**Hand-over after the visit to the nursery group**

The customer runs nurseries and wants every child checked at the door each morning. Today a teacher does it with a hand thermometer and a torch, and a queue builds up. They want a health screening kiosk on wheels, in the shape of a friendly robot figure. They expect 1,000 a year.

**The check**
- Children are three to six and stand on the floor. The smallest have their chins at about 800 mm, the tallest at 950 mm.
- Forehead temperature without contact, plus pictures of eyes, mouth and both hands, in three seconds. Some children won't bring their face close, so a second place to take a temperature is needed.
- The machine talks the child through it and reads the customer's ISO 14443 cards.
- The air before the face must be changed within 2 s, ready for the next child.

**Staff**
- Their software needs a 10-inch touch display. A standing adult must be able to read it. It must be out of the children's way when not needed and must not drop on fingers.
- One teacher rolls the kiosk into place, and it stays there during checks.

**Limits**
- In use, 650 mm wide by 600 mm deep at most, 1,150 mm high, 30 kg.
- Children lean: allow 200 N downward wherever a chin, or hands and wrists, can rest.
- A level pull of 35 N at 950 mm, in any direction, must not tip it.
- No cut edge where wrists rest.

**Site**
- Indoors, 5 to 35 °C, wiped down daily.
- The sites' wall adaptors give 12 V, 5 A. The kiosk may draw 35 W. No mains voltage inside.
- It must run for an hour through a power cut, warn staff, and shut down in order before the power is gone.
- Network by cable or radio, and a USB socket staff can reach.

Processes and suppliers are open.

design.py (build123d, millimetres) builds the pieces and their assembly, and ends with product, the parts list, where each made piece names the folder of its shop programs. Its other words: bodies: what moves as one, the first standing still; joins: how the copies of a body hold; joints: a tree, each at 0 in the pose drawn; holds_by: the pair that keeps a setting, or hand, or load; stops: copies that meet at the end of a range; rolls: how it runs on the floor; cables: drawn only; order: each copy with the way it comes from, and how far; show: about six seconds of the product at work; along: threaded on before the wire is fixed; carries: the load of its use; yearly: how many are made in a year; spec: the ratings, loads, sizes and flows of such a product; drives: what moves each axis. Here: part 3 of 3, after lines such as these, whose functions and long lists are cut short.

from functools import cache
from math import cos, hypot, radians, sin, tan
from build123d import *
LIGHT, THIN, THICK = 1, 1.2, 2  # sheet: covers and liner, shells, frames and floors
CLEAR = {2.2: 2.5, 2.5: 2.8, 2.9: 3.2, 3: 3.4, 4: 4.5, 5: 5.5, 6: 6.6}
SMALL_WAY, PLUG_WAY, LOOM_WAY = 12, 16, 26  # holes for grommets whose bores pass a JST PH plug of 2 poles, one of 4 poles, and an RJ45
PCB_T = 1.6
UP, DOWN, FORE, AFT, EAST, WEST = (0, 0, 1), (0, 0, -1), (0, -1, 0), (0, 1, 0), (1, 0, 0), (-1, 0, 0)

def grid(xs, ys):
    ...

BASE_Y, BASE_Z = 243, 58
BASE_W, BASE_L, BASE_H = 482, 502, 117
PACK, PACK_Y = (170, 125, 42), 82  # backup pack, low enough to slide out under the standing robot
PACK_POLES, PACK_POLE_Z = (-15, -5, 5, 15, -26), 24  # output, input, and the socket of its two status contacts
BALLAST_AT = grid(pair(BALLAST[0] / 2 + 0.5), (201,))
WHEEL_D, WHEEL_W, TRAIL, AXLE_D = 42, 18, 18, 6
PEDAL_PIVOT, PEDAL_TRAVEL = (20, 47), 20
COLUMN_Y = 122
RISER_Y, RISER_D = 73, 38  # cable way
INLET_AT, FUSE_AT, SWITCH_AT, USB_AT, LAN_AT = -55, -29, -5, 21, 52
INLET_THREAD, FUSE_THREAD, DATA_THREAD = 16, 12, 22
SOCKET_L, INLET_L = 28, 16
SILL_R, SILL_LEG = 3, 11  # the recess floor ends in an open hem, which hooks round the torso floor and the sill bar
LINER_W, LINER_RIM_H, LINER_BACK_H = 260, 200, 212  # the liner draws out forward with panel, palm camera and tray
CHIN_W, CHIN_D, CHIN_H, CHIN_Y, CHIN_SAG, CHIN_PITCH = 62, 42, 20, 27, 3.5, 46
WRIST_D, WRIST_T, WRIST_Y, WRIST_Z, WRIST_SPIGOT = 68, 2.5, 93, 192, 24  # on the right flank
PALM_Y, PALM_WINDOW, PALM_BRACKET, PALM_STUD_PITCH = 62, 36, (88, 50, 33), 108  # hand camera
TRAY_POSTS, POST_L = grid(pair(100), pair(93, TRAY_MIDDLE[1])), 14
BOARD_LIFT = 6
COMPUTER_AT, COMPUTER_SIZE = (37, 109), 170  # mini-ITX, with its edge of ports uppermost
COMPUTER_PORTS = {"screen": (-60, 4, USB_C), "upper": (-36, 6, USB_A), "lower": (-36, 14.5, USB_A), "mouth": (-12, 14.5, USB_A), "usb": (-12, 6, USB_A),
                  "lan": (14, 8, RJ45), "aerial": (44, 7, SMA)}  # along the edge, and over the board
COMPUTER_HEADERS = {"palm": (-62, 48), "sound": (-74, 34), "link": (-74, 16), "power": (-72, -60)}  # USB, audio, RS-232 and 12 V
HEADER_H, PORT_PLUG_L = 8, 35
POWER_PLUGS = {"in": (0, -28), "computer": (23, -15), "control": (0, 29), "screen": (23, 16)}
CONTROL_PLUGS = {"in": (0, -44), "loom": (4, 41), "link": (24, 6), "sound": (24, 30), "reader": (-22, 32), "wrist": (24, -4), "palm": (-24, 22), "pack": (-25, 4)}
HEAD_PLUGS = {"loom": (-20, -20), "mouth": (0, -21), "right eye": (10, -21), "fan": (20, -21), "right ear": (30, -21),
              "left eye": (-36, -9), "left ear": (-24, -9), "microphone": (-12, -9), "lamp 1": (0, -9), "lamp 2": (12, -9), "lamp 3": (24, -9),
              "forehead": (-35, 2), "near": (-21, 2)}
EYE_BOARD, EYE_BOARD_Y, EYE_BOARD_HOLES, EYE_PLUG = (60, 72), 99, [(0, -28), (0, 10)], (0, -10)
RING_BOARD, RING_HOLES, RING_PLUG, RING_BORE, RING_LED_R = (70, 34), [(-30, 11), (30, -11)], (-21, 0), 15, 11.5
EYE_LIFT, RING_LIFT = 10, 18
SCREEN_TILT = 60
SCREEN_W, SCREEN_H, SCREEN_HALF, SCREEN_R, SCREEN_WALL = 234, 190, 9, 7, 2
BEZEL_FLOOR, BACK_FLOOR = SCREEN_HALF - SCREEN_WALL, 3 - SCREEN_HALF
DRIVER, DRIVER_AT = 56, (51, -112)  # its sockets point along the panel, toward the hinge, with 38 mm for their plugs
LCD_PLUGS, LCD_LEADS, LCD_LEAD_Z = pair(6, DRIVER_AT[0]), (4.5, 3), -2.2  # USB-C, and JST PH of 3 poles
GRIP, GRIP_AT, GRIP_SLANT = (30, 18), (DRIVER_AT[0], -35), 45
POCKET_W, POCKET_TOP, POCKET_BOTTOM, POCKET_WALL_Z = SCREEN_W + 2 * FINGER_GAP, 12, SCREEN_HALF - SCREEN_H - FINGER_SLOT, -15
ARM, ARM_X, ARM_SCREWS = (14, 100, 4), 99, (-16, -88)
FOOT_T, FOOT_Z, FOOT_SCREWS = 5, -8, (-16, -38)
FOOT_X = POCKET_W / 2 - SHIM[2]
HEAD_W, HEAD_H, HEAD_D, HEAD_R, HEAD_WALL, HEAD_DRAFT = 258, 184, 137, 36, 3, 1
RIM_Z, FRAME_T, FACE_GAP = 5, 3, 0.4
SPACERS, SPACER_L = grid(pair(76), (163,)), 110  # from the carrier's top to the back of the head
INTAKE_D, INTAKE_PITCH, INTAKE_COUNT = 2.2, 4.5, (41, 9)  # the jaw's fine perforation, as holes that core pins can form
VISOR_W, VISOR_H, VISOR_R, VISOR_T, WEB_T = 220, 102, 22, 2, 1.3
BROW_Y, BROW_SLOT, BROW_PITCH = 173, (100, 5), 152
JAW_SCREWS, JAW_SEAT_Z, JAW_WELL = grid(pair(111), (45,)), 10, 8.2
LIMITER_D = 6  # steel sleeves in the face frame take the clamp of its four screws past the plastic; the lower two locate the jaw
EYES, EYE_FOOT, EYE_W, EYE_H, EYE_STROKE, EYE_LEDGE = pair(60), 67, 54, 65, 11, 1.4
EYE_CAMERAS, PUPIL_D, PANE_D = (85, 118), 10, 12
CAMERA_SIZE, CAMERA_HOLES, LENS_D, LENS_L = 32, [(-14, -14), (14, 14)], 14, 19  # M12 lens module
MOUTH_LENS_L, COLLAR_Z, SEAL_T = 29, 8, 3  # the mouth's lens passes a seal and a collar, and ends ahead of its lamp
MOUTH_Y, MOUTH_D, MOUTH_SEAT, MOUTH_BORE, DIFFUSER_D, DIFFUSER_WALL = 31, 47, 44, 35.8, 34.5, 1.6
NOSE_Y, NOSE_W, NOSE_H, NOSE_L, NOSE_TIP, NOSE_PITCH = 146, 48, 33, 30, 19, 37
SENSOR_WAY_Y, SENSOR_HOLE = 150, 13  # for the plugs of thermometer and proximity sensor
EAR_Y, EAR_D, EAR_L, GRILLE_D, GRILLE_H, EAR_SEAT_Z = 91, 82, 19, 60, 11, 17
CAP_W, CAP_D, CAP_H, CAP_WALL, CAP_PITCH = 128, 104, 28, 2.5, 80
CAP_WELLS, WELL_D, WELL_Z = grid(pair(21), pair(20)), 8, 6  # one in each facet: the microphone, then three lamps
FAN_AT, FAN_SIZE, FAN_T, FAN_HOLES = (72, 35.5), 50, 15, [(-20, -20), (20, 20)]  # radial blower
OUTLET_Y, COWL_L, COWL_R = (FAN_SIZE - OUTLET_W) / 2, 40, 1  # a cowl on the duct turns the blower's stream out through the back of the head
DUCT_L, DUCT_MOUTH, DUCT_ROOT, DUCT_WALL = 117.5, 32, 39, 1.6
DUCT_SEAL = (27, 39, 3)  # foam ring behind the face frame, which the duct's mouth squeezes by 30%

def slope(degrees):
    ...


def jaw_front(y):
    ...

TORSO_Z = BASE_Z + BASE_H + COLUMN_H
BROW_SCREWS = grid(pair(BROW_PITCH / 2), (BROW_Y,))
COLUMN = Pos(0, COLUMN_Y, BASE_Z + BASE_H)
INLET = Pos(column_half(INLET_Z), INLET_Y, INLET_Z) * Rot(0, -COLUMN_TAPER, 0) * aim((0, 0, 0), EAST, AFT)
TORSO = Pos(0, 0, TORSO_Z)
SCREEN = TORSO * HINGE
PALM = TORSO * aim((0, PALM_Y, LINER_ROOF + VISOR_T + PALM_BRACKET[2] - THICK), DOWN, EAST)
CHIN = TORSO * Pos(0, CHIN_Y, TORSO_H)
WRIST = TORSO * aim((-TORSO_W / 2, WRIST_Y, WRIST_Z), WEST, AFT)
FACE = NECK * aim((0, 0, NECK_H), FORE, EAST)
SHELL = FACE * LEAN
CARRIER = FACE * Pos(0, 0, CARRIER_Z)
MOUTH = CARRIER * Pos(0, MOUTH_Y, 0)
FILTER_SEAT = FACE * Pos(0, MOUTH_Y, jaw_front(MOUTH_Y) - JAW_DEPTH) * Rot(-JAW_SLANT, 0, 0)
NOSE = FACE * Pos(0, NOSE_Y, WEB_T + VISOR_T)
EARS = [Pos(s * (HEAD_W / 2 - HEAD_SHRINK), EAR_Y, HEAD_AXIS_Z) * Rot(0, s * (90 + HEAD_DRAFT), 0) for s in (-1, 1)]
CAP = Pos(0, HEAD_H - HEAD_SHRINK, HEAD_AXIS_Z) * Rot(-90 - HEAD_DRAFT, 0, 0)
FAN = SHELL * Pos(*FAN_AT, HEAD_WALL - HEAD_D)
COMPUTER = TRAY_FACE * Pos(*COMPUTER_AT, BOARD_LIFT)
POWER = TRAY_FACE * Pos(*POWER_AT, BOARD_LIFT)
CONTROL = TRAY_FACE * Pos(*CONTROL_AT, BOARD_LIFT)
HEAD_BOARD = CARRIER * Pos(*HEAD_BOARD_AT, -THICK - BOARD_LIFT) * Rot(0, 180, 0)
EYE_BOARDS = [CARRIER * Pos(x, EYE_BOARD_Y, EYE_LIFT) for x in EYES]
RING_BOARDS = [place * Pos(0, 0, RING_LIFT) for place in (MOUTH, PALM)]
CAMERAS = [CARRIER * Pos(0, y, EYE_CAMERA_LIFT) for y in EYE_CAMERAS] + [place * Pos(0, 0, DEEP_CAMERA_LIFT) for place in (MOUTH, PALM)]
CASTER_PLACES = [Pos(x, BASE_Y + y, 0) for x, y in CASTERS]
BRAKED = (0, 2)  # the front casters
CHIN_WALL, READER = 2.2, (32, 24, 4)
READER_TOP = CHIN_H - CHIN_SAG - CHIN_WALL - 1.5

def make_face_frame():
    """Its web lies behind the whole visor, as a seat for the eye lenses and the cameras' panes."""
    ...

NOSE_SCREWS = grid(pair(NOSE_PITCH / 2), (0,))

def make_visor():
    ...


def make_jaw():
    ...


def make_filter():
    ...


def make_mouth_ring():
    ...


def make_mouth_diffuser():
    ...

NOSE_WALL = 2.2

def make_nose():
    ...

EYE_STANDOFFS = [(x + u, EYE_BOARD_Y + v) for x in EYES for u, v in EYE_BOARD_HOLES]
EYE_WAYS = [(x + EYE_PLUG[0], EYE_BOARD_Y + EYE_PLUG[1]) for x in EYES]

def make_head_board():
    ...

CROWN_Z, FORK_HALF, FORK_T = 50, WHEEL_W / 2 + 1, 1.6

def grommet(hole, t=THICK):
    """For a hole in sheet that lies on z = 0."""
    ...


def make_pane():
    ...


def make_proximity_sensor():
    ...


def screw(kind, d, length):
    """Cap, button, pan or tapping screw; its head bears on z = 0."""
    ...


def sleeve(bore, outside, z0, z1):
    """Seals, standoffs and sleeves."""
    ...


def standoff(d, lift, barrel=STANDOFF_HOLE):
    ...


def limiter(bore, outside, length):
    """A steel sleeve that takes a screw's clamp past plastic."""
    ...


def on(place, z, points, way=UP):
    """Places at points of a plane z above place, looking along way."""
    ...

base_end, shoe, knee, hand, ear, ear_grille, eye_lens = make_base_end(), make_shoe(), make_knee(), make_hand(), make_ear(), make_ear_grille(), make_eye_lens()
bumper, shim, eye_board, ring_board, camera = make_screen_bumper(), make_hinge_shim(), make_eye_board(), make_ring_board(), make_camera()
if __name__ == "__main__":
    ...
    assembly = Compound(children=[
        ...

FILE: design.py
        *[p * standoff(3, EYE_LIFT) for p in on(CARRIER, -THICK, EYE_STANDOFFS)],  # Eye standoff
        *[p * standoff(3, RING_LIFT) for place in (MOUTH, PALM) for p in on(place, -THICK, RING_HOLES)],  # Light standoff
        *[p * eye_board for p in EYE_BOARDS],  # Eye board
        *[p * ring_board for p in RING_BOARDS],  # Ring light board
        *[p * screw("pan", 3, 6) for places, points in ((EYE_BOARDS, EYE_BOARD_HOLES), (RING_BOARDS, RING_HOLES)) for place in places for p in on(place, PCB_T, points)],  # Light screw
        *[p * grommet(PLUG_WAY) for p in on(CARRIER, -THICK, grid((0,), (*EYE_CAMERAS, MOUTH_Y, SENSOR_WAY_Y))) + [PALM * Pos(0, 0, -THICK)]],  # Plug grommet
        *[p * grommet(SMALL_WAY) for p in on(CARRIER, -THICK, EYE_WAYS) + [place * Pos(*RING_PLUG, -THICK) for place in (MOUTH, PALM)]],  # Lead grommet
        HEAD_BOARD * make_head_board(),  # Head board-1
        FACE * make_face_frame(),  # Face frame-1
        *[p * limiter(CLEAR[4], LIMITER_D, FRAME_T) for p in on(FACE, 0, BROW_SCREWS)],  # Brow sleeve
        *[p * limiter(CLEAR[4], LIMITER_D, JAW_SEAT_Z) for p in on(FACE, 0, JAW_SCREWS)],  # Jaw sleeve
        FACE * Pos(*FAN_AT, 0) * sleeve(*DUCT_SEAL[:2], -DUCT_SEAL[2], 0),  # Duct seal-1
        FACE * Pos(0, 0, WEB_T) * make_visor(),  # Visor-1

        *[FACE * Pos(x, EYE_FOOT, WEB_T) * eye_lens for x in EYES],  # Eye lens
        *[p * make_pane() for p in on(FACE, WEB_T, grid((0,), EYE_CAMERAS))],  # Camera pane
        NOSE * make_nose(),  # Nose-1
        *[p * screw("tapping", 2.2, 9.5) for p in on(NOSE, -VISOR_T - WEB_T, NOSE_SCREWS, DOWN)],  # Nose screw
        FACE * Pos(0, BROW_Y, 0) * make_proximity_sensor(),  # Proximity sensor-1
        FACE * Pos(0, MOUTH_Y, 0) * make_mouth_diffuser(),  # Mouth diffuser-1
        FACE * Pos(0, MOUTH_Y, COLLAR_Z) * sleeve(LENS_D - 1.5, LENS_D + 4, -SEAL_T, 0),  # Lens seal-1
        FILTER_SEAT * make_filter(),  # Filter-1
        FACE * make_jaw(),  # Jaw-1
        FACE * Pos(0, MOUTH_Y, 0) * make_mouth_ring(),  # Mouth ring-1
        *[p * screw("button", 4, 10) for p in on(FACE, FRAME_T, BROW_SCREWS)],  # Brow screw
        *[p * screw("button", 4, 16) for p in on(FACE, JAW_SEAT_Z, JAW_SCREWS)],  # Jaw screw
    ])


# ---------------------------------------------------------------- wiring
def at(place, x, y, z):
    return (place * Pos(x, y, z)).position


def plug(board, xy, rise, seat=PCB_T):
    """From a plug on a board, straight out to the height rise."""
    return [at(board, *xy, seat), at(board, *xy, rise)]


def header(name, rise):
    return plug(COMPUTER, COMPUTER_HEADERS[name], rise, PCB_T + HEADER_H)


def port(name, rise):
    """From one of the computer's ports, straight up along its plug and on by rise."""
    x, z, _ = COMPUTER_PORTS[name]
    return [at(COMPUTER, x, COMPUTER_SIZE / 2 + y, z) for y in (0, PORT_PLUG_L + rise)]


def terminal(y, x, length=45, depth=SOCKET_L):
    """From the back of a part in the inlet panel into the column."""
    return [at(COLUMN * INLET, x, y, THIN - depth), at(COLUMN * INLET, x, y, -length)]


def to_pack(pole, x, y, z):
    """Down the column's cable way to a pole of the backup pack."""
    way, face, height = COLUMN_Y + RISER_Y + y, BASE_Y + PACK_Y - PACK[1] / 2 - 10, BASE_Z + PACK_POLE_Z
    return [(x, way, z), (x, way, height), (PACK_POLES[pole], face - 20, height), (PACK_POLES[pole], face, height)]


def riser(x, y, *heights):
    return [(x, COLUMN_Y + RISER_Y + y, z) for z in heights]


def lead(d, *corners, colour="black", on_screen=0):
    """A cable along the corners, each rounded to 3.3 diameters; so many of the first corners move with the screen."""
    points = [Vector(corner) for corner in corners]
    ways = [(b - a).normalized() for a, b in zip(points, points[1:])]
    bodies = ["screen"] * on_screen + ["frame"] * len(points)
    through = [[bodies[0], points[0], ways[0]]]
    for body, corner, before, after in zip(bodies[1:], points[1:], ways, ways[1:]):
        reach = max(3.3 * d * slope(before.get_angle(after) / 2), d)
        through += [[body, corner - before * reach, before], [body, corner + after * reach, after]]
    return {"d": d, "finish": f"{colour} rubber", "through": through + [["frame", points[-1], ways[-1]]]}


def to_head_board(name, *corners, rise=28):
    return lead(2.2, *corners, *plug(HEAD_BOARD, HEAD_PLUGS[name], rise)[::-1])


def to_control(name, *corners, rise=28):
    return lead(2.5, *corners, *plug(CONTROL, CONTROL_PLUGS[name], rise)[::-1])


def down_the_neck(camera, x, y, name, rise):
    start, end = at(CAMERAS[camera], 0, 0, -4), port(name, rise)
    return lead(3.5, start, *riser(x, y, start.Z, end[1].Z), *end[::-1])


def up_the_back(d, corners, name, rise, **words):
    """From the column, up behind the computer and over into a port."""
    end = port(name, rise)
    return lead(d, *corners, *riser(end[0].X, 0, TORSO_Z + 160, end[1].Z), *end[::-1], **words)


def from_screen(x):
    """From the panel's driver, aslant through the cord grip and on through the pocket's wall."""
    slant = [at(SCREEN, x, GRIP_AT[1] + ((BACK_FLOOR - SCREEN_HALF) / 2 - z) * slope(GRIP_SLANT), z) for z in (LCD_LEAD_Z, POCKET_WALL_Z - 3)]
    return [at(SCREEN, x, DRIVER_AT[1] + DRIVER / 2, LCD_LEAD_Z), *slant, slant[1] + Vector(WEST) * 28]


def from_cap(k, name, drop, rise):
    return to_head_board(name, *[at(SHELL * CAP, *CAP_WELLS[k], z) for z in (WELL_Z - 1, -drop)], rise=rise)


OVER_TRAY = TORSO_Z + LINER_BACK_H + 12  # the liner's own two leads pass under the front frame with it
VIDEO_LEAD, SCREEN_SUPPLY = [from_screen(x) for x in LCD_PLUGS]
VIDEO_LOOP = [(x, VIDEO_LEAD[-1].Y, z) for x, z in ((VIDEO_LEAD[-1].X, 630), (62, 630), (62, port("screen", 18)[1].Z))]  # slack for the screen's tilt

# Supply rails
#   12 V, 5 A: outside adaptor > power inlet > backup pack > 5 A fuse > main switch > power board; the return runs inlet > pack > power board
#   There is no mains inside, so no earth; the adaptor lies on the floor and is left out
#   The backup pack's input limit is set to 35 W for load and charging together; it fills up overnight with the main switch off
#   12 V, 2 A (power board F1): computer, which feeds the four cameras over USB, 5 V 0.2 A each
#   12 V, 0.8 A (F2): control board, and through the loom the head board
#   5 V, 1 A (F3 and converter U1): touch panel; its second lead, USB-C, carries video and touch
#   5 V, 0.13 A (control board U2): microcontroller, RS-232 transceiver, thermometers, proximity sensor, card reader
# Loads and inputs
#   blower, 12 V 0.15 A: control board Q1 with diode D1 > loom > head board > fan lead
#   eyes, 2 x 60 mA, and cap lamps, 3 x 10 mA: Q2 > loom > head board; mouth light, 125 mA: Q3 > loom > head board; palm light, 125 mA: Q4 > its own lead; beeper: Q5
#   first I2C bus: forehead thermometer and proximity sensor through the loom, card reader on its own lead
#   second I2C bus: wrist thermometer alone, as both thermometers answer to one address
#   readings and commands: microcontroller U1 > transceiver U3 > link lead > the computer's RS-232 header
#   backup pack's mains-fail and battery-low contacts > pack lead > microcontroller: on battery it beeps and the screen warns; at battery low the computer shuts down in order
#   speakers, microphone: the computer's audio header > sound lead > control board > loom > head board, amplifier U1
# Plugs: sockets that take the same plug have the same voltage and polarity, and the boards name each one
#   JST VH 2: 12 V supply; Molex Micro-Fit 2: 12 V to the computer; JST XH 2: 12 V to the control board; PH 2: switched 12 V for lights and blower; PH 3: 5 V for the screen; PH 4: 5 V sensors
#   JST ZH, signals only: speakers 2 poles, microphone and link 3, pack 4, sound 5
# Each lead is one round cable for all its cores, without its keyed plugs and its spare length for service
cables = [
    lead(2.4, *terminal(INLET_AT, -3, 60, INLET_L), *to_pack(3, 4, -4, 220), colour="red"),
    lead(2.4, *terminal(INLET_AT, 3, 60, INLET_L), *to_pack(2, 4, 4, 220)),
    lead(2.4, *terminal(FUSE_AT, 3, 60), *to_pack(0, -4, -4, 245), colour="red"),
    lead(2.4, *terminal(FUSE_AT, -3), *terminal(SWITCH_AT, -2, depth=17)[::-1], colour="red"),
    lead(2.4, *terminal(SWITCH_AT, 2, 60, 17), *riser(6, -4, 300, 532), *plug(POWER, (POWER_PLUGS["in"][0] + 2, POWER_PLUGS["in"][1]), 30)[::-1], colour="red"),
    lead(2.4, *to_pack(1, -4, 4, 280)[::-1], *riser(0, -6, 320, 526), *plug(POWER, (POWER_PLUGS["in"][0] - 2, POWER_PLUGS["in"][1]), 36)[::-1]),
    to_control("pack", *to_pack(4, -8, -3, 560)[::-1]),
    up_the_back(4, [*terminal(USB_AT, 0, 60), *riser(2, 7, 320, 610)], "usb", 28),
    up_the_back(5, [*terminal(LAN_AT, 0, 60), *riser(-4.5, 2, 350, 580)], "lan", 19, colour="grey"),
    lead(3.5, *plug(POWER, POWER_PLUGS["computer"], 28), *header("power", 28)[::-1], colour="red"),
    to_control("in", *plug(POWER, POWER_PLUGS["control"], 28)),
    to_control("link", *header("link", 28)),
    to_control("sound", *header("sound", 28)),
    lead(LCD_LEADS[0], *VIDEO_LEAD, *VIDEO_LOOP, *port("screen", 18)[::-1], on_screen=2),
    lead(LCD_LEADS[1], *SCREEN_SUPPLY, *plug(POWER, POWER_PLUGS["screen"], 62)[::-1], colour="red", on_screen=2),
    to_control("reader", at(CHIN, 0, 0, READER_TOP - READER[2]), (0, CHIN_Y, OVER_TRAY + 22), (104, 171, OVER_TRAY + 22)),
    to_control("wrist", at(WRIST, 0, 0, -7), at(WRIST, 0, 0, -30), (-122, WRIST_Y, OVER_TRAY + 12), (50, 125, OVER_TRAY + 12), (52, 177, OVER_TRAY + 12), rise=34),
    to_control("palm", at(RING_BOARDS[1], *RING_PLUG, 0), (RING_PLUG[0], PALM_Y, OVER_TRAY + 4), (106, 177, OVER_TRAY + 4), rise=34),
    lead(3.5, at(CAMERAS[3], 0, 0, -4), (0, PALM_Y, OVER_TRAY), (42, 140, OVER_TRAY), (40, 175, OVER_TRAY), *header("palm", 32)[::-1]),
    down_the_neck(1, -1, -7, "upper", 21),
    down_the_neck(0, -6.5, 5.5, "lower", 13),
    down_the_neck(2, -6.5, -3, "mouth", 21),
    lead(2, at(SHELL * CAP, 0, 0, CAP_H - 10), *riser(0, 1, 930), *riser(0, 8, 900, 724), (-81, 203, 724), *port("aerial", 5)[::-1], colour="grey"),
    lead(6, *plug(HEAD_BOARD, HEAD_PLUGS["loom"], 38), *riser(6, 0, 815, 715), *plug(CONTROL, CONTROL_PLUGS["loom"], 36)[::-1], colour="grey"),
    to_head_board("right eye", *plug(EYE_BOARDS[0], EYE_PLUG, -46, 0)),
    to_head_board("left eye", *plug(EYE_BOARDS[1], EYE_PLUG, -38, 0), rise=20),
    to_head_board("mouth", *plug(RING_BOARDS[0], RING_PLUG, -46, 0), rise=20),
    to_head_board("fan", at(FAN, 0, FAN_SIZE / 2, FAN_T / 2), at(FAN, 0, 37, FAN_T / 2), at(FACE, 20, 75, -100), rise=70),
    to_head_board("right ear", at(SHELL * EARS[0], 0, 0, EAR_SEAT_Z - 9), at(SHELL * EARS[0], 0, 0, -26), rise=36),
    to_head_board("left ear", at(SHELL * EARS[1], 0, 0, EAR_SEAT_Z - 9), at(SHELL * EARS[1], 0, 0, -26), at(FACE, 10, 125, -90), rise=50),
    to_head_board("forehead", at(NOSE, 0, 0, NOSE_L - NOSE_WALL - 7), at(FACE, 0, NOSE_Y, -52), rise=21),
    to_head_board("near", at(FACE, 0, BROW_Y - 5, -5), *[at(FACE, 0, SENSOR_WAY_Y + 3, z) for z in (-5, -58)]),
    from_cap(0, "microphone", 20, 36), from_cap(1, "lamp 1", 26, 50), from_cap(2, "lamp 2", 14, 28), from_cap(3, "lamp 3", 14, 58),
]


# ---------------------------------------------------------------- product
def copies(name, last, first=1):
    return [f"{name}-{k}" for k in range(first, last + 1)]


def joined(how, host, guests):
    return [[guest, host, how] for guest in guests]


def put(names, way=None, travel=30):
    names = [names] if isinstance(names, str) else names
    return {"put": names, "from": list(way), "travel": travel} if way else {"put": names}


def group(name, *steps):
    return {"group": name, "steps": list(steps)}


def out_of(place, sign=1):
    return tuple(Plane(place).z_dir * sign)


def made(name, material, finish):
    return {name: {"folder": name.lower().replace(" ", "_"), "material": material, "finish": finish}}


def bought(what, *names, **words):
    return {name: {"bought": what, **words} for name in names}


def thread(male, d, pitch, start, end):
    return [{"male": male, "d": d, "pitch": pitch, "from": [0, 0, start], "to": [0, 0, end]}]


def torque_hinge(name, side):
    arm = [([side * ARM_X, y, BACK_FLOOR], [side * ARM_X, y, BACK_FLOOR + ARM[2]]) for y in ARM_SCREWS]
    foot = [([side * FOOT_X, y, FOOT_Z], [side * (FOOT_X - FOOT_T), y, FOOT_Z]) for y in FOOT_SCREWS]
    return {f"{name} {half}": {"bought": f"{TORQUE_HINGE}, {'left' if side < 0 else 'right'} hand", "finish": "zinc steel", "material": "steel", "grams": grams,
                               "threads": [{"male": False, "d": 4, "pitch": 0.7, "from": start, "to": end} for start, end in tapped]}
            for half, grams, tapped in (("arm", 50, arm), ("foot", 30, foot))}


STEEL, ALUMINIUM = "steel DC01", "aluminium 5052-H32"
TEAL, YELLOW, YELLOW_ABS, BLACK_ABS = "#1b6c90 paint", "#f0c010 paint", "#f0c010 plastic", "black plastic"
CASTER, FAN_UNIT = "swivel castor 42 mm, 30 kg, plate 52 x 38, polyurethane wheel, the front pair with toe brake that locks wheel and swivel", "radial blower fan 50 x 15 with brushless motor, 12 V 1.8 W, 5000 rpm, 170 Pa shut, 130 L/min free"
TORQUE_HINGE = "torque hinge 1.2 N m, 5 mm shaft, with stops at 0 and 60 degrees"
RUBBER = {"finish": "black rubber", "material": "rubber EPDM"}
PANEL_OUT, SHELL_OUT = out_of(COLUMN * INLET), out_of(SHELL)
PANEL_IN, SHELL_BACK = out_of(COLUMN * INLET, -1), out_of(SHELL, -1)
CAP_UP, CAP_DOWN = out_of(SHELL * CAP), out_of(SHELL * CAP, -1)
EAR_OUT, EAR_IN = [out_of(SHELL * p) for p in EARS], [out_of(SHELL * p, -1) for p in EARS]

product = {
    "name": "School health screening robot, short edition",
    "yearly": 1000,
    "pieces": {
        **made("Base floor", STEEL, TEAL), **made("Bridge", STEEL, TEAL), **made("Base hood", STEEL, TEAL), **made("Base end", STEEL, TEAL),
        **made("Bottom cover", STEEL, TEAL), **made("Column", STEEL, TEAL), **made("Foot flange", STEEL, TEAL), **made("Top flange", STEEL, TEAL),
        **made("Shoe", STEEL, TEAL), **made("Knee", STEEL, TEAL), **made("Column cover", STEEL, TEAL), **made("Inlet panel", STEEL, "light grey paint"),
        **made("Ballast bar", "mild steel S235", "zinc steel"),
        **made("Torso shell", STEEL, YELLOW), **made("Torso floor", STEEL, YELLOW), **made("Front frame", STEEL, YELLOW), **made("Rear frame", STEEL, YELLOW),
        **made("Screen pocket", STEEL, YELLOW), **made("Roof beam", STEEL, YELLOW), **made("Hand strap", STEEL, YELLOW),
        **made("Rear door", STEEL, YELLOW), **made("Liner rim", STEEL, TEAL),
        **made("Front panel", "acrylic", "#0d47a0 plastic"), **made("Liner floor", STEEL, TEAL), **made("Liner hood", STEEL, TEAL),
        **made("Hand", "ABS", "#86a3a8 plastic"), **made("Chin rest", "ABS", YELLOW_ABS), **made("Wrist window", "ABS", "#c4cc38 plastic"),
        **made("Palm diffuser", "acrylic", "white plastic"), **made("Palm bracket", ALUMINIUM, "aluminium"), **made("Tray", ALUMINIUM, "aluminium"),
        **made("Screen bezel", "ABS", BLACK_ABS), **made("Screen back", "ABS", BLACK_ABS), **made("Head cover", "ABS", YELLOW_ABS),
        **made("Neck", "ABS", YELLOW_ABS), **made("Head shell", "ABS", YELLOW_ABS), **made("Ear", "ABS", YELLOW_ABS), **made("Ear grille", "ABS", "#c8c8cc plastic"),
        **made("Cap", "ABS", "#5fa3d0 plastic"), **made("Duct", "ABS", BLACK_ABS), **made("Carrier", ALUMINIUM, "aluminium"), **made("Face frame", "ABS", YELLOW_ABS),
        **made("Visor", "PC", BLACK_ABS), **made("Eye lens", "acrylic", "#3fc4d4 plastic"), **made("Nose", "ABS", BLACK_ABS), **made("Jaw", "ABS", "#a9abb0 plastic"),
        **made("Mouth ring", "ABS", "#303236 plastic"), **made("Mouth diffuser", "PC", "white plastic"),
        **made("Power board", "FR4", "green"), **made("Control board", "FR4", "green"), **made("Head board", "FR4", "green"),
        **made("Eye board", "FR4", "green"), **made("Ring light board", "FR4", "green"),
        **made("Sill bar", STEEL, YELLOW), **made("Hinge shim", STEEL, "zinc steel"),
        **made("Filter", "felt", "white felt"),

        **bought(CASTER, "Caster plate", "Caster fork", finish="blackened steel", material="steel", grams=45),
        **bought(CASTER, "Caster wheel", finish="black rubber", material="TPU", grams=26),
        **bought(CASTER, "Caster brake", finish=BLACK_ABS, material="PA6", grams=8),
        **bought("DC backup supply, regulated 12 V 5 A, with adjustable input limit, LiFePO4 battery 12.8 V 6 Ah, input fuse, charger, protection board, thermistor, and mains-fail and battery-low contacts", "Backup pack", finish=BLACK_ABS, grams=900),
        **bought("aviation socket GX16, 2 poles, 12 V 5 A", "Power inlet", finish="chrome", grams=16, threads=thread(True, INLET_THREAD, 1, 0, -11)),
        **bought("panel nut M16 x 1", "Inlet nut", finish="chrome", grams=3, threads=thread(False, INLET_THREAD, 1, 0, 3)),
        **bought("panel fuse holder with fuse 5 x 20, 5 A slow", "Fuse holder", finish=BLACK_ABS, grams=6, threads=thread(True, FUSE_THREAD, 1, 0, -11)),
        **bought("panel nut M12 x 1", "Fuse nut", finish=BLACK_ABS, grams=1, threads=thread(False, FUSE_THREAD, 1, 0, 3)),
        **bought("SWITCH rocker", "Main switch", finish=BLACK_ABS),
        **bought("round panel socket USB A, M22", "USB socket", finish=BLACK_ABS, grams=12, threads=thread(True, DATA_THREAD, 1, 0, -11)),
        **bought("round panel socket RJ45, M22", "Ethernet socket", finish=BLACK_ABS, grams=12, threads=thread(True, DATA_THREAD, 1, 0, -11)),
        **bought("panel nut M22 x 1", "Socket nut", finish=BLACK_ABS, grams=2, threads=thread(False, DATA_THREAD, 1, 0, 4)),
        **bought("cable grommet for a 26 mm hole in 2 mm sheet", "Grommet", **RUBBER, grams=2),
        **bought("cable grommet for a 16 mm hole in 2 mm sheet", "Plug grommet", **RUBBER, grams=0.8),
        **bought("cable grommet for a 12 mm hole in 2 mm sheet", "Lead grommet", **RUBBER, grams=0.5),
        **bought("cable grommet for a 16 mm hole in 1.2 mm sheet", "Chin grommet", **RUBBER, grams=0.7),  # its lip dams cleaning fluid
        **bought("split cord grip for two cables at 45 degrees, oval 30 x 18", "Cord grip", **RUBBER, grams=3),
        **torque_hinge("Front hinge", -1), **torque_hinge("Rear hinge", 1),
        **bought("self-adhesive sponge rubber strip 10 x 9, 166 long", "Screen bumper", finish="black rubber", material="foam", grams=2),
        **bought("self-adhesive black foam washer 12.5 x 18 x 3, closed cell", "Lens seal", finish="black rubber", material="foam", grams=0.1),
        **bought("cover glass 12 x 2, anti-reflection coated", "Camera pane", finish="clear", material="glass", grams=0.6),
        **bought("self-adhesive foam washer 27 x 39 x 3, closed cell", "Duct seal", finish="black rubber", material="foam", grams=0.3),
        **bought("self-adhesive white rubber pad 55 x 36 x 1", "Chin pad", finish="white rubber", material="rubber EPDM", grams=2.3),
        **bought("steel spacer sleeve 5.3 x 10 x 15", "Neck sleeve", finish="zinc steel", material="steel", grams=6.6),
        **bought("double-sided foam tape 4 x 1", "Screen gasket", finish="black rubber", material="foam", grams=0.5),
        **bought("hexagon spacer M4 x 110, aluminium, tapped at both ends", "Head spacer", finish="aluminium", material="aluminium 6061-T6", grams=11,
                 threads=thread(False, 4, 0.7, 0, 12) + thread(False, 4, 0.7, SPACER_L, SPACER_L - 12)),
        **bought("oval cable grommet 40 x 26 for 1.2 mm sheet", "Oval grommet", **RUBBER, grams=2),
        **bought("mini-ITX computer, dual core, fanless, 12 V 15 W, with heat sink, memory, solid-state drive, wireless LAN, USB-C video and RS-232", "Computer", finish="#2a5a3c plastic", grams=480),
        **bought("10.1 inch touch display 1280 x 800 with USB-C driver, 5 V 4 W", "Touch panel", finish="#1c2430 plastic", grams=330),
        **bought("USB camera module 1080p with M12 lens, 5 V 1 W", "Camera", finish=BLACK_ABS, grams=14),
        **bought("USB camera module 1080p with long M12 lens, its front glass sealed, 5 V 1 W", "Mouth camera", finish=BLACK_ABS, grams=17),
        **bought("infrared thermopile sensor module TO-39 with lens, 10 degree field, I2C, 5 V", "Thermometer", finish="stainless steel", grams=2),
        **bought("infrared proximity sensor strip, I2C, 5 V 0.1 W", "Proximity sensor", finish=BLACK_ABS, grams=5),
        **bought("card reader module ISO 14443 A/B, I2C, 5 V 0.3 W", "Card reader", finish="#1d4f9c plastic", grams=4),
        **bought("loudspeaker 40 mm, 8 ohm 1 W", "Speaker", finish=BLACK_ABS, grams=16),
        **bought("electret microphone in a push-in rubber boot for an 8 mm hole, with lead", "Microphone", **RUBBER, grams=1),
        **bought("LED indicator 8 mm with resistor and lead, 12 V 10 mA", "Cap lamp", finish="#8fc4e4 plastic", grams=1),
        **bought("stub antenna 2.4 GHz with M6 bulkhead stud", "Antenna", finish=BLACK_ABS, grams=9, threads=thread(True, 6, 1, 0, -10)),
        **bought(FAN_UNIT, "Fan frame", finish=BLACK_ABS, grams=17), **bought(FAN_UNIT, "Fan rotor", finish=BLACK_ABS, grams=9),
        **bought("self-clinching standoff M3 x 8 with heavy barrel 5.4", "Board standoff", finish="zinc steel", material="steel", grams=1, threads=thread(False, 3, 0.5, BOARD_LIFT + THICK, 0)),
        **bought("split steel compression limiter 4.5 x 6 x 3", "Brow sleeve", finish="zinc steel", material="steel", grams=0.3),
        **bought("split steel compression limiter 4.5 x 6 x 10", "Jaw sleeve", finish="zinc steel", material="steel", grams=1),
        **bought("weld standoff M4 x 14, plain steel", "Tray post", finish=TEAL, material="mild steel S235", grams=4, threads=thread(False, 4, 0.7, 0, POST_L)),

        **bought("CLINCH M3", "Inlet panel nut", "Hand nut"),
        **bought("CLINCH M4", "Hatch nut", "Pack nut", "Cover nut", "Panel nut", "Door nut", "Liner nut"),
        **bought("CLINCH M5", "Caster nut", "Neck nut"),
        **bought("CLINCH M6", "Foot nut", "Torso nut"),
        **bought("STANDOFF M3x12", "Eye standoff"),
        **bought("STANDOFF M3x20", "Light standoff"), **bought("STANDOFF M4x25", "Face standoff"),
        **bought("STANDOFF M2.5x4", "Short camera standoff"), **bought("STANDOFF M2.5x16", "Long camera standoff"),
        **bought("STUD M3x10", "Palm stud"),
        **bought("ISO7380 M3x6", "Inlet panel screw"), **bought("ISO7380 M4x10", "Brow screw", finish="blackened steel"), **bought("ISO7380 M4x16", "Jaw screw", finish="blackened steel"),
        **bought("ISO7380 M4x6", "Hatch screw", "Pack screw", "Cover screw", "Door screw"),
        **bought("ISO7380 M4x8", "Tray screw", "Arm screw", "Hinge screw", "Spacer screw", "Liner screw"),
        **bought("ISO7380 M4x8", "Panel screw", finish="blackened steel"),
        **bought("ISO7380 M5x8", "Caster screw"),
        **bought("ISO4762 M3x8", "Hand screw"), **bought("ISO4762 M5x22", "Neck bolt"), **bought("ISO4762 M6x12", "Ballast bolt", "Foot bolt", "Torso bolt"),
        **bought("ISO7045 M2.5x5", "Camera screw"), **bought("ISO7045 M3x6", "Board screw", "Light screw"),
        **bought("TAPPING 2.2x9.5", "Nose screw"), **bought("TAPPING 2.9x13", "Chin screw"), **bought("TAPPING 2.9x25", "Fan screw"),
        **bought("TAPPING 2.9x9.5", "Screen screw", "Ear screw", "Cap screw", "Head cover screw"),
        **bought("ISO4032 M3", "Palm nut"), **bought("ISO4035 M6", "Antenna nut"),
    },
    "bodies": {
        "frame": ["Base floor-1"],
        **{f"fork {k}": [f"Caster fork-{k}"] for k in range(1, 5)},
        **{f"wheel {k}": [f"Caster wheel-{k}"] for k in range(1, 5)},
        **{f"pedal {k}": [f"Caster brake-{k}"] for k in (1, 2)},
        "screen": ["Screen bezel-1", "Screen gasket-1", "Touch panel-1", "Screen back-1", "Cord grip-1", "Front hinge arm-1", "Rear hinge arm-1",
                   *copies("Screen screw", 7), *copies("Arm screw", 4), *copies("Screen bumper", 2)],
        "fan": ["Fan rotor-1"],
    },
    "joins": [
        # TIG seams, laid from inside or ground flush where they show; they also close the corners of shoes, knees and pocket
        # The lapped joints of bridge, torso floor, roof beam and hand straps are spot or plug welds
        # The sill bar is seam welded to the torso floor along both edges, so that the two bend as one
        *joined("weld", "Base floor-1", ["Bridge-1", "Base hood-1", *copies("Base end", 2)]),
        *joined("weld", "Base hood-1", ["Bridge-1", *copies("Base end", 2)]),
        *joined("weld", "Column-1", ["Foot flange-1", "Top flange-1", *copies("Shoe", 2), *copies("Knee", 2)]),
        *joined("weld", "Torso shell-1", ["Torso floor-1", "Front frame-1", "Rear frame-1", "Screen pocket-1", "Roof beam-1", *copies("Hand strap", 2)]),
        *joined("weld", "Torso floor-1", ["Front frame-1", "Rear frame-1", "Sill bar-1"]),
        ["Roof beam-1", "Front frame-1", "weld"],
        *joined("weld", "Liner floor-1", ["Liner hood-1", *copies("Tray post", 4)]),
        ["Liner rim-1", "Liner hood-1", "weld"],
        # Self-clinching nuts, studs and standoffs
        *joined("press", "Base floor-1", copies("Caster nut", 16) + copies("Hatch nut", 6)),
        *joined("press", "Bottom cover-1", copies("Pack nut", 4)),
        *joined("press", "Foot flange-1", copies("Foot nut", 4)),
        *joined("press", "Torso floor-1", copies("Torso nut", 4)),
        *joined("press", "Hand strap-1", copies("Hand nut", 2)), *joined("press", "Hand strap-2", copies("Hand nut", 4, 3)),
        *joined("press", "Column-1", copies("Cover nut", 6) + copies("Inlet panel nut", 4)),
        *joined("press", "Front frame-1", copies("Panel nut", 2)),
        *joined("press", "Rear frame-1", copies("Door nut", 6)),
        *joined("press", "Liner floor-1", copies("Liner nut", 4)),
        *joined("press", "Liner hood-1", copies("Palm stud", 2)),
        *joined("press", "Tray-1", copies("Board standoff", 12)),
        *joined("press", "Palm bracket-1", copies("Long camera standoff", 4, 3) + copies("Light standoff", 4, 3)),
        *joined("press", "Carrier-1", copies("Neck nut", 4) + copies("Face standoff", 6) + copies("Short camera standoff", 4) + copies("Long camera standoff", 2)
                + copies("Eye standoff", 4) + copies("Light standoff", 2) + copies("Board standoff", 16, 13)),
        *joined("press", "Face frame-1", copies("Brow sleeve", 2) + copies("Jaw sleeve", 2)),
        ["Microphone-1", "Cap-1", "press"],
        ["Main switch-1", "Inlet panel-1", "snap"], ["Grommet-1", "Bridge-1", "snap"], ["Grommet-2", "Torso floor-1", "snap"],
        ["Oval grommet-1", "Screen pocket-1", "snap"], ["Chin grommet-1", "Torso shell-1", "snap"], ["Cord grip-1", "Screen back-1", "snap"],
        *joined("snap", "Carrier-1", copies("Plug grommet", 4) + copies("Lead grommet", 3)),
        *joined("snap", "Palm bracket-1", ["Plug grommet-5", "Lead grommet-4"]),
        # Adhesive film under flat faces, solvent cement between mouldings, a bead of clear adhesive round sensors and lamps
        ["Front panel-1", "Liner rim-1", "glue"], *joined("glue", "Screen gasket-1", ["Screen bezel-1", "Touch panel-1"]),
        *joined("glue", "Screen bezel-1", copies("Screen bumper", 2)),
        ["Wrist window-1", "Torso shell-1", "glue"], ["Thermometer-2", "Wrist window-1", "glue"],
        ["Card reader-1", "Chin rest-1", "glue"], ["Thermometer-1", "Nose-1", "glue"],
        *joined("glue", "Cap-1", copies("Cap lamp", 3)), ["Mouth ring-1", "Jaw-1", "glue"], ["Lens seal-1", "Mouth diffuser-1", "glue"],
        ["Filter-1", "Jaw-1", "glue"], ["Duct seal-1", "Face frame-1", "glue"], ["Chin pad-1", "Chin rest-1", "glue"],  # the filter peels off to be changed
        *joined("glue", "Face frame-1", ["Visor-1", "Proximity sensor-1", "Mouth diffuser-1", *copies("Eye lens", 2), *copies("Camera pane", 2)]),
        *[join for k in (1, 2) for join in joined("glue", f"Ear-{k}", [f"Speaker-{k}", f"Ear grille-{k}"])],
    ],
    "joints": [
        *[{"name": f"swivel {k}", "type": "hinge", "on": "frame", "moves": f"fork {k}", "at": at(p, 0, 0, CROWN_Z), "axis": UP} for k, p in enumerate(CASTER_PLACES, 1)],
        *[{"name": f"wheel {k}", "type": "hinge", "on": f"fork {k}", "moves": f"wheel {k}", "at": at(p, TRAIL, 0, WHEEL_D / 2), "axis": AFT} for k, p in enumerate(CASTER_PLACES, 1)],
        *[{"name": f"brake {k}", "type": "hinge", "on": f"fork {c + 1}", "moves": f"pedal {k}", "at": at(CASTER_PLACES[c], PEDAL_PIVOT[0], 0, PEDAL_PIVOT[1]), "axis": AFT,
           "range": [0, PEDAL_TRAVEL], "holds_by": [f"Caster brake-{k}", f"Caster fork-{c + 1}"]} for k, c in enumerate(BRAKED, 1)],
        {"name": "screen tilt", "type": "hinge", "on": "frame", "moves": "screen", "at": at(SCREEN, 0, 0, 0), "axis": FORE, "range": [0, SCREEN_TILT],
         "holds_by": ["Front hinge arm-1", "Front hinge foot-1"]},
        {"name": "fan", "type": "hinge", "on": "frame", "moves": "fan", "at": at(FAN, 0, 0, FAN_T / 2), "axis": SHELL_OUT},
    ],
    "stops": [
        *[{"joint": "screen tilt", "at": angle, "between": ["Front hinge arm-1", "Front hinge foot-1"]} for angle in (0, SCREEN_TILT)],
        *[{"joint": f"brake {k}", "at": PEDAL_TRAVEL, "between": [f"Caster brake-{k}", f"Caster wheel-{c + 1}"]} for k, c in enumerate(BRAKED, 1)],
    ],
    "drives": [{"joint": "fan", "by": ["Fan frame-1", "Fan rotor-1"], "rated": 0.0015, "peak": 0.0025, "speed": 30000}],
    "rolls": {"along": EAST, "wheels": [[f"wheel {k}", f"Caster wheel-{k}"] for k in range(1, 5)]},
    "cables": cables,
    # Base, column, torso and liner are coated after their last weld, before grommets, panel and boards go in
    "order": [
        group("base",
              put("Base floor-1"), put(copies("Caster nut", 16) + copies("Hatch nut", 6), UP), put("Bridge-1", UP, 130), put("Base hood-1", UP, 130),
              put("Base end-1", FORE, 100), put("Base end-2", AFT, 100), put("Grommet-1", DOWN, 10)),
        group("foot", put("Foot flange-1"), put(copies("Foot nut", 4), UP)),
        group("column",
              put("Column-1"), put(copies("Cover nut", 6), FORE, 10), put(copies("Inlet panel nut", 4), PANEL_IN, 10), put("@foot", DOWN), put("Top flange-1", UP),
              put(copies("Shoe", 2) + copies("Knee", 2), FORE, 50)),
        group("front frame", put("Front frame-1"), put(copies("Panel nut", 2), AFT)),
        group("rear frame", put("Rear frame-1"), put(copies("Door nut", 6), FORE)),
        group("torso floor", put("Torso floor-1"), put("Sill bar-1", DOWN), put(copies("Torso nut", 4), UP)),
        *[group(f"strap {k}", put(f"Hand strap-{k}"), put(copies("Hand nut", 2 * k, 2 * k - 1), way)) for k, way in ((1, EAST), (2, WEST))],
        group("torso",
              put("Torso shell-1"), put("Roof beam-1", DOWN), put("@strap 1", EAST), put("@strap 2", WEST),
              put("Screen pocket-1", WEST, 60), put("@torso floor", DOWN), put("@front frame", FORE), put("@rear frame", AFT),
              put("Grommet-2", UP, 10), put("Chin grommet-1", UP, 10), put("Oval grommet-1", EAST, 10)),
        group("caster 1", put(["Caster plate-1", "Caster fork-1", "Caster wheel-1", "Caster brake-1"])),
        group("caster 2", put(["Caster plate-2", "Caster fork-2", "Caster wheel-2"])),
        group("caster 3", put(["Caster plate-3", "Caster fork-3", "Caster wheel-3", "Caster brake-2"])),
        group("caster 4", put(["Caster plate-4", "Caster fork-4", "Caster wheel-4"])),
        group("pack", put("Bottom cover-1"), put(copies("Pack nut", 4), DOWN), put("Backup pack-1", UP), put(copies("Pack screw", 4), UP)),
        group("inlet",
              put("Inlet panel-1"), put(["Power inlet-1", "Fuse holder-1", "Main switch-1", "USB socket-1", "Ethernet socket-1"], PANEL_OUT, 35),
              put(["Inlet nut-1", "Fuse nut-1", *copies("Socket nut", 2)], PANEL_IN, 35)),
        group("chin", put("Chin rest-1"), put("Card reader-1", DOWN), put("Chin pad-1", UP)),
        group("wrist", put("Wrist window-1"), put("Thermometer-2", EAST)),
        *[group(f"{end.lower()} hinge", put([f"{end} hinge arm-1", f"{end} hinge foot-1"])) for end in ("Front", "Rear")],
        group("bezel", put("Screen bezel-1"), put("Screen gasket-1", WEST), put("Touch panel-1", WEST)),
        group("screen",
              put("Screen back-1"), put("Cord grip-1", WEST, 10), put("@front hinge", EAST), put("@rear hinge", EAST), put(copies("Arm screw", 4), WEST),
              put("@bezel", EAST), put(copies("Screen screw", 7), WEST), put("Screen bumper-1", FORE), put("Screen bumper-2", AFT)),
        *[group(f"ear {k}", put(f"Ear-{k}"), put(f"Speaker-{k}", way), put(f"Ear grille-{k}", way)) for k, way in enumerate(EAR_OUT, 1)],
        group("cap", put("Cap-1"), put("Antenna-1", CAP_UP), put(["Antenna nut-1", "Microphone-1", *copies("Cap lamp", 3)], CAP_DOWN)),
        group("carrier",
              put("Carrier-1"), put(copies("Neck nut", 4), UP),
              put(copies("Face standoff", 6) + copies("Short camera standoff", 4) + copies("Long camera standoff", 2) + copies("Eye standoff", 4) + copies("Light standoff", 2), AFT),
              put(copies("Board standoff", 16, 13), FORE), put(copies("Plug grommet", 4) + copies("Lead grommet", 3), AFT, 10),
              put(copies("Camera", 2) + ["Mouth camera-1"], FORE), put(copies("Camera screw", 6), FORE),
              put(copies("Eye board", 2) + ["Ring light board-1"], FORE), put(copies("Light screw", 6), FORE), put("Head board-1", AFT), put(copies("Board screw", 16, 13), AFT),
              put(copies("Head spacer", 2), AFT), put(copies("Spacer screw", 2), FORE)),
        group("head",
              put("Head shell-1"), put("@ear 1", EAR_OUT[0]), put(copies("Ear screw", 3), EAR_IN[0]), put("@ear 2", EAR_OUT[1]), put(copies("Ear screw", 6, 4), EAR_IN[1]),
              put("@cap", CAP_UP), put(copies("Cap screw", 2), CAP_DOWN), put(["Fan frame-1", "Fan rotor-1"], SHELL_OUT, 170), put("Duct-1", SHELL_OUT, 170),
              put(copies("Fan screw", 2), SHELL_BACK), put("@carrier", FORE, 170), put(copies("Spacer screw", 4, 3), AFT)),
        group("nose", put("Nose-1"), put("Thermometer-1", AFT, 40)),
        group("diffuser", put("Mouth diffuser-1"), put("Lens seal-1", AFT)),
        group("face",
              put("Face frame-1"), put(copies("Brow sleeve", 2) + copies("Jaw sleeve", 2), FORE), put("Visor-1", FORE),
              put(copies("Eye lens", 2) + copies("Camera pane", 2), FORE), put("@nose", FORE), put(copies("Nose screw", 2), AFT),
              put(["Proximity sensor-1", "Duct seal-1"], AFT), put("@diffuser", FORE)),
        group("jaw", put("Jaw-1"), put("Mouth ring-1", FORE), put("Filter-1", AFT)),
        group("palm camera",
              put("Palm bracket-1"), put(copies("Long camera standoff", 4, 3) + copies("Light standoff", 4, 3), UP), put(["Plug grommet-5", "Lead grommet-4"], UP, 10),
              put("Camera-3", DOWN), put(copies("Camera screw", 8, 7), DOWN), put("Ring light board-2", DOWN), put(copies("Light screw", 8, 7), DOWN)),
        group("tray",
              put("Tray-1"), put(copies("Board standoff", 12), FORE), put(["Computer-1", "Power board-1", "Control board-1"], AFT), put(copies("Board screw", 12), AFT)),
        group("liner hood", put("Liner hood-1"), put(copies("Palm stud", 2), DOWN)),
        group("liner",
              put("Liner floor-1"), put(copies("Liner nut", 4), UP), put("@liner hood", UP), put("Liner rim-1", FORE), put(copies("Tray post", 4), AFT),
              put("Front panel-1", FORE), put("Palm diffuser-1", UP), put("@palm camera", UP), put(copies("Palm nut", 2), UP), put("@tray", AFT), put(copies("Tray screw", 4), AFT)),

        # Until the column is on, a straight driver reaches the chin screws and neck bolts through the torso's floor
        group("body",
              put("@torso"), put("Hand-1", WEST), put(copies("Hand screw", 2), WEST), put("Hand-2", EAST), put(copies("Hand screw", 4, 3), EAST),
              put("@wrist", WEST), put("@chin", UP), put(copies("Chin screw", 2), DOWN, 280),
              put("Neck-1", UP), put(copies("Neck sleeve", 4), UP), put("@head", UP), put(copies("Neck bolt", 4), DOWN, 290),
              put("@screen", EAST, 60), put(copies("Hinge shim", 2), EAST), put(copies("Hinge screw", 2), FORE), put(copies("Hinge screw", 4, 3), AFT),
              put("@column", DOWN), put(copies("Torso bolt", 4), DOWN, 330)),

        put("@base"),
        *[put(f"@caster {k}", DOWN) for k in range(1, 5)], put(copies("Caster screw", 16), DOWN, 60),
        *[{"put": [f"Ballast bar-{k}"], "path": [[0, -20, 4], [0, -70, 0], [-x, 0, 0], [0, 0, -50]]} for k, (x, _) in enumerate(BALLAST_AT, 1)], put(copies("Ballast bolt", 4), DOWN),
        put("@body", UP), put(copies("Foot bolt", 4), DOWN, 130),
        put("@inlet", PANEL_OUT, 40), put(copies("Inlet panel screw", 4), PANEL_OUT),
        put("@pack", DOWN, 50), put(copies("Hatch screw", 6), DOWN),
        put("@face", FORE, 50), put(copies("Brow screw", 2), FORE), put("@jaw", FORE, 50), put(copies("Jaw screw", 2), FORE),
        put("Head cover-1", SHELL_BACK), put(copies("Head cover screw", 4), SHELL_BACK),  # after the face's two leads are plugged in
        put("@liner", FORE, 200), put(copies("Panel screw", 2), FORE), put(copies("Liner screw", 4), DOWN),
        put("Rear door-1", AFT), put(copies("Door screw", 6), AFT),
        put("Column cover-1", AFT), put(copies("Cover screw", 6), AFT),
    ],
    "show": [
        {"move": {"roll": -300}, "seconds": 1.5},
        {"move": {f"swivel {k}": 90 for k in range(1, 5)}, "seconds": 0.8},
        {"move": {"brake 1": PEDAL_TRAVEL, "brake 2": PEDAL_TRAVEL}, "seconds": 0.5},
        {"move": {"screen tilt": SCREEN_TILT}, "seconds": 1.3},
        {"light": True, "seconds": 1.2},
        {"move": {"fan": 2880}, "seconds": 1.2, "steady": True},
    ],
    "carries": [{"on": ["Chin rest-1"], "newtons": 200}],  # a leaning child; roof beam, frames and shell bear it together, as do hood, bridge and floor
    "spec": {
        "grams": 27000,
        "size": [BASE_W, BASE_L, 1010], "volts": 12, "watts": 35,
        "flows": [{"of": "air", "in": list(at(FACE, 10 * INTAKE_PITCH, MOUTH_Y, jaw_front(MOUTH_Y) - 1)),
                   "out": list(at(FAN, -(FAN_SIZE + COWL_L - DUCT_WALL) / 2, OUTLET_Y, -HEAD_WALL / 2)), "bore": 2}],
        "loads": [{"on": "Liner floor-1", "newtons": 200, "way": DOWN, "at": list(at(TORSO, 0, SILL_LEG, 2 * THICK))}],  # a child who leans on the sill
    },
}
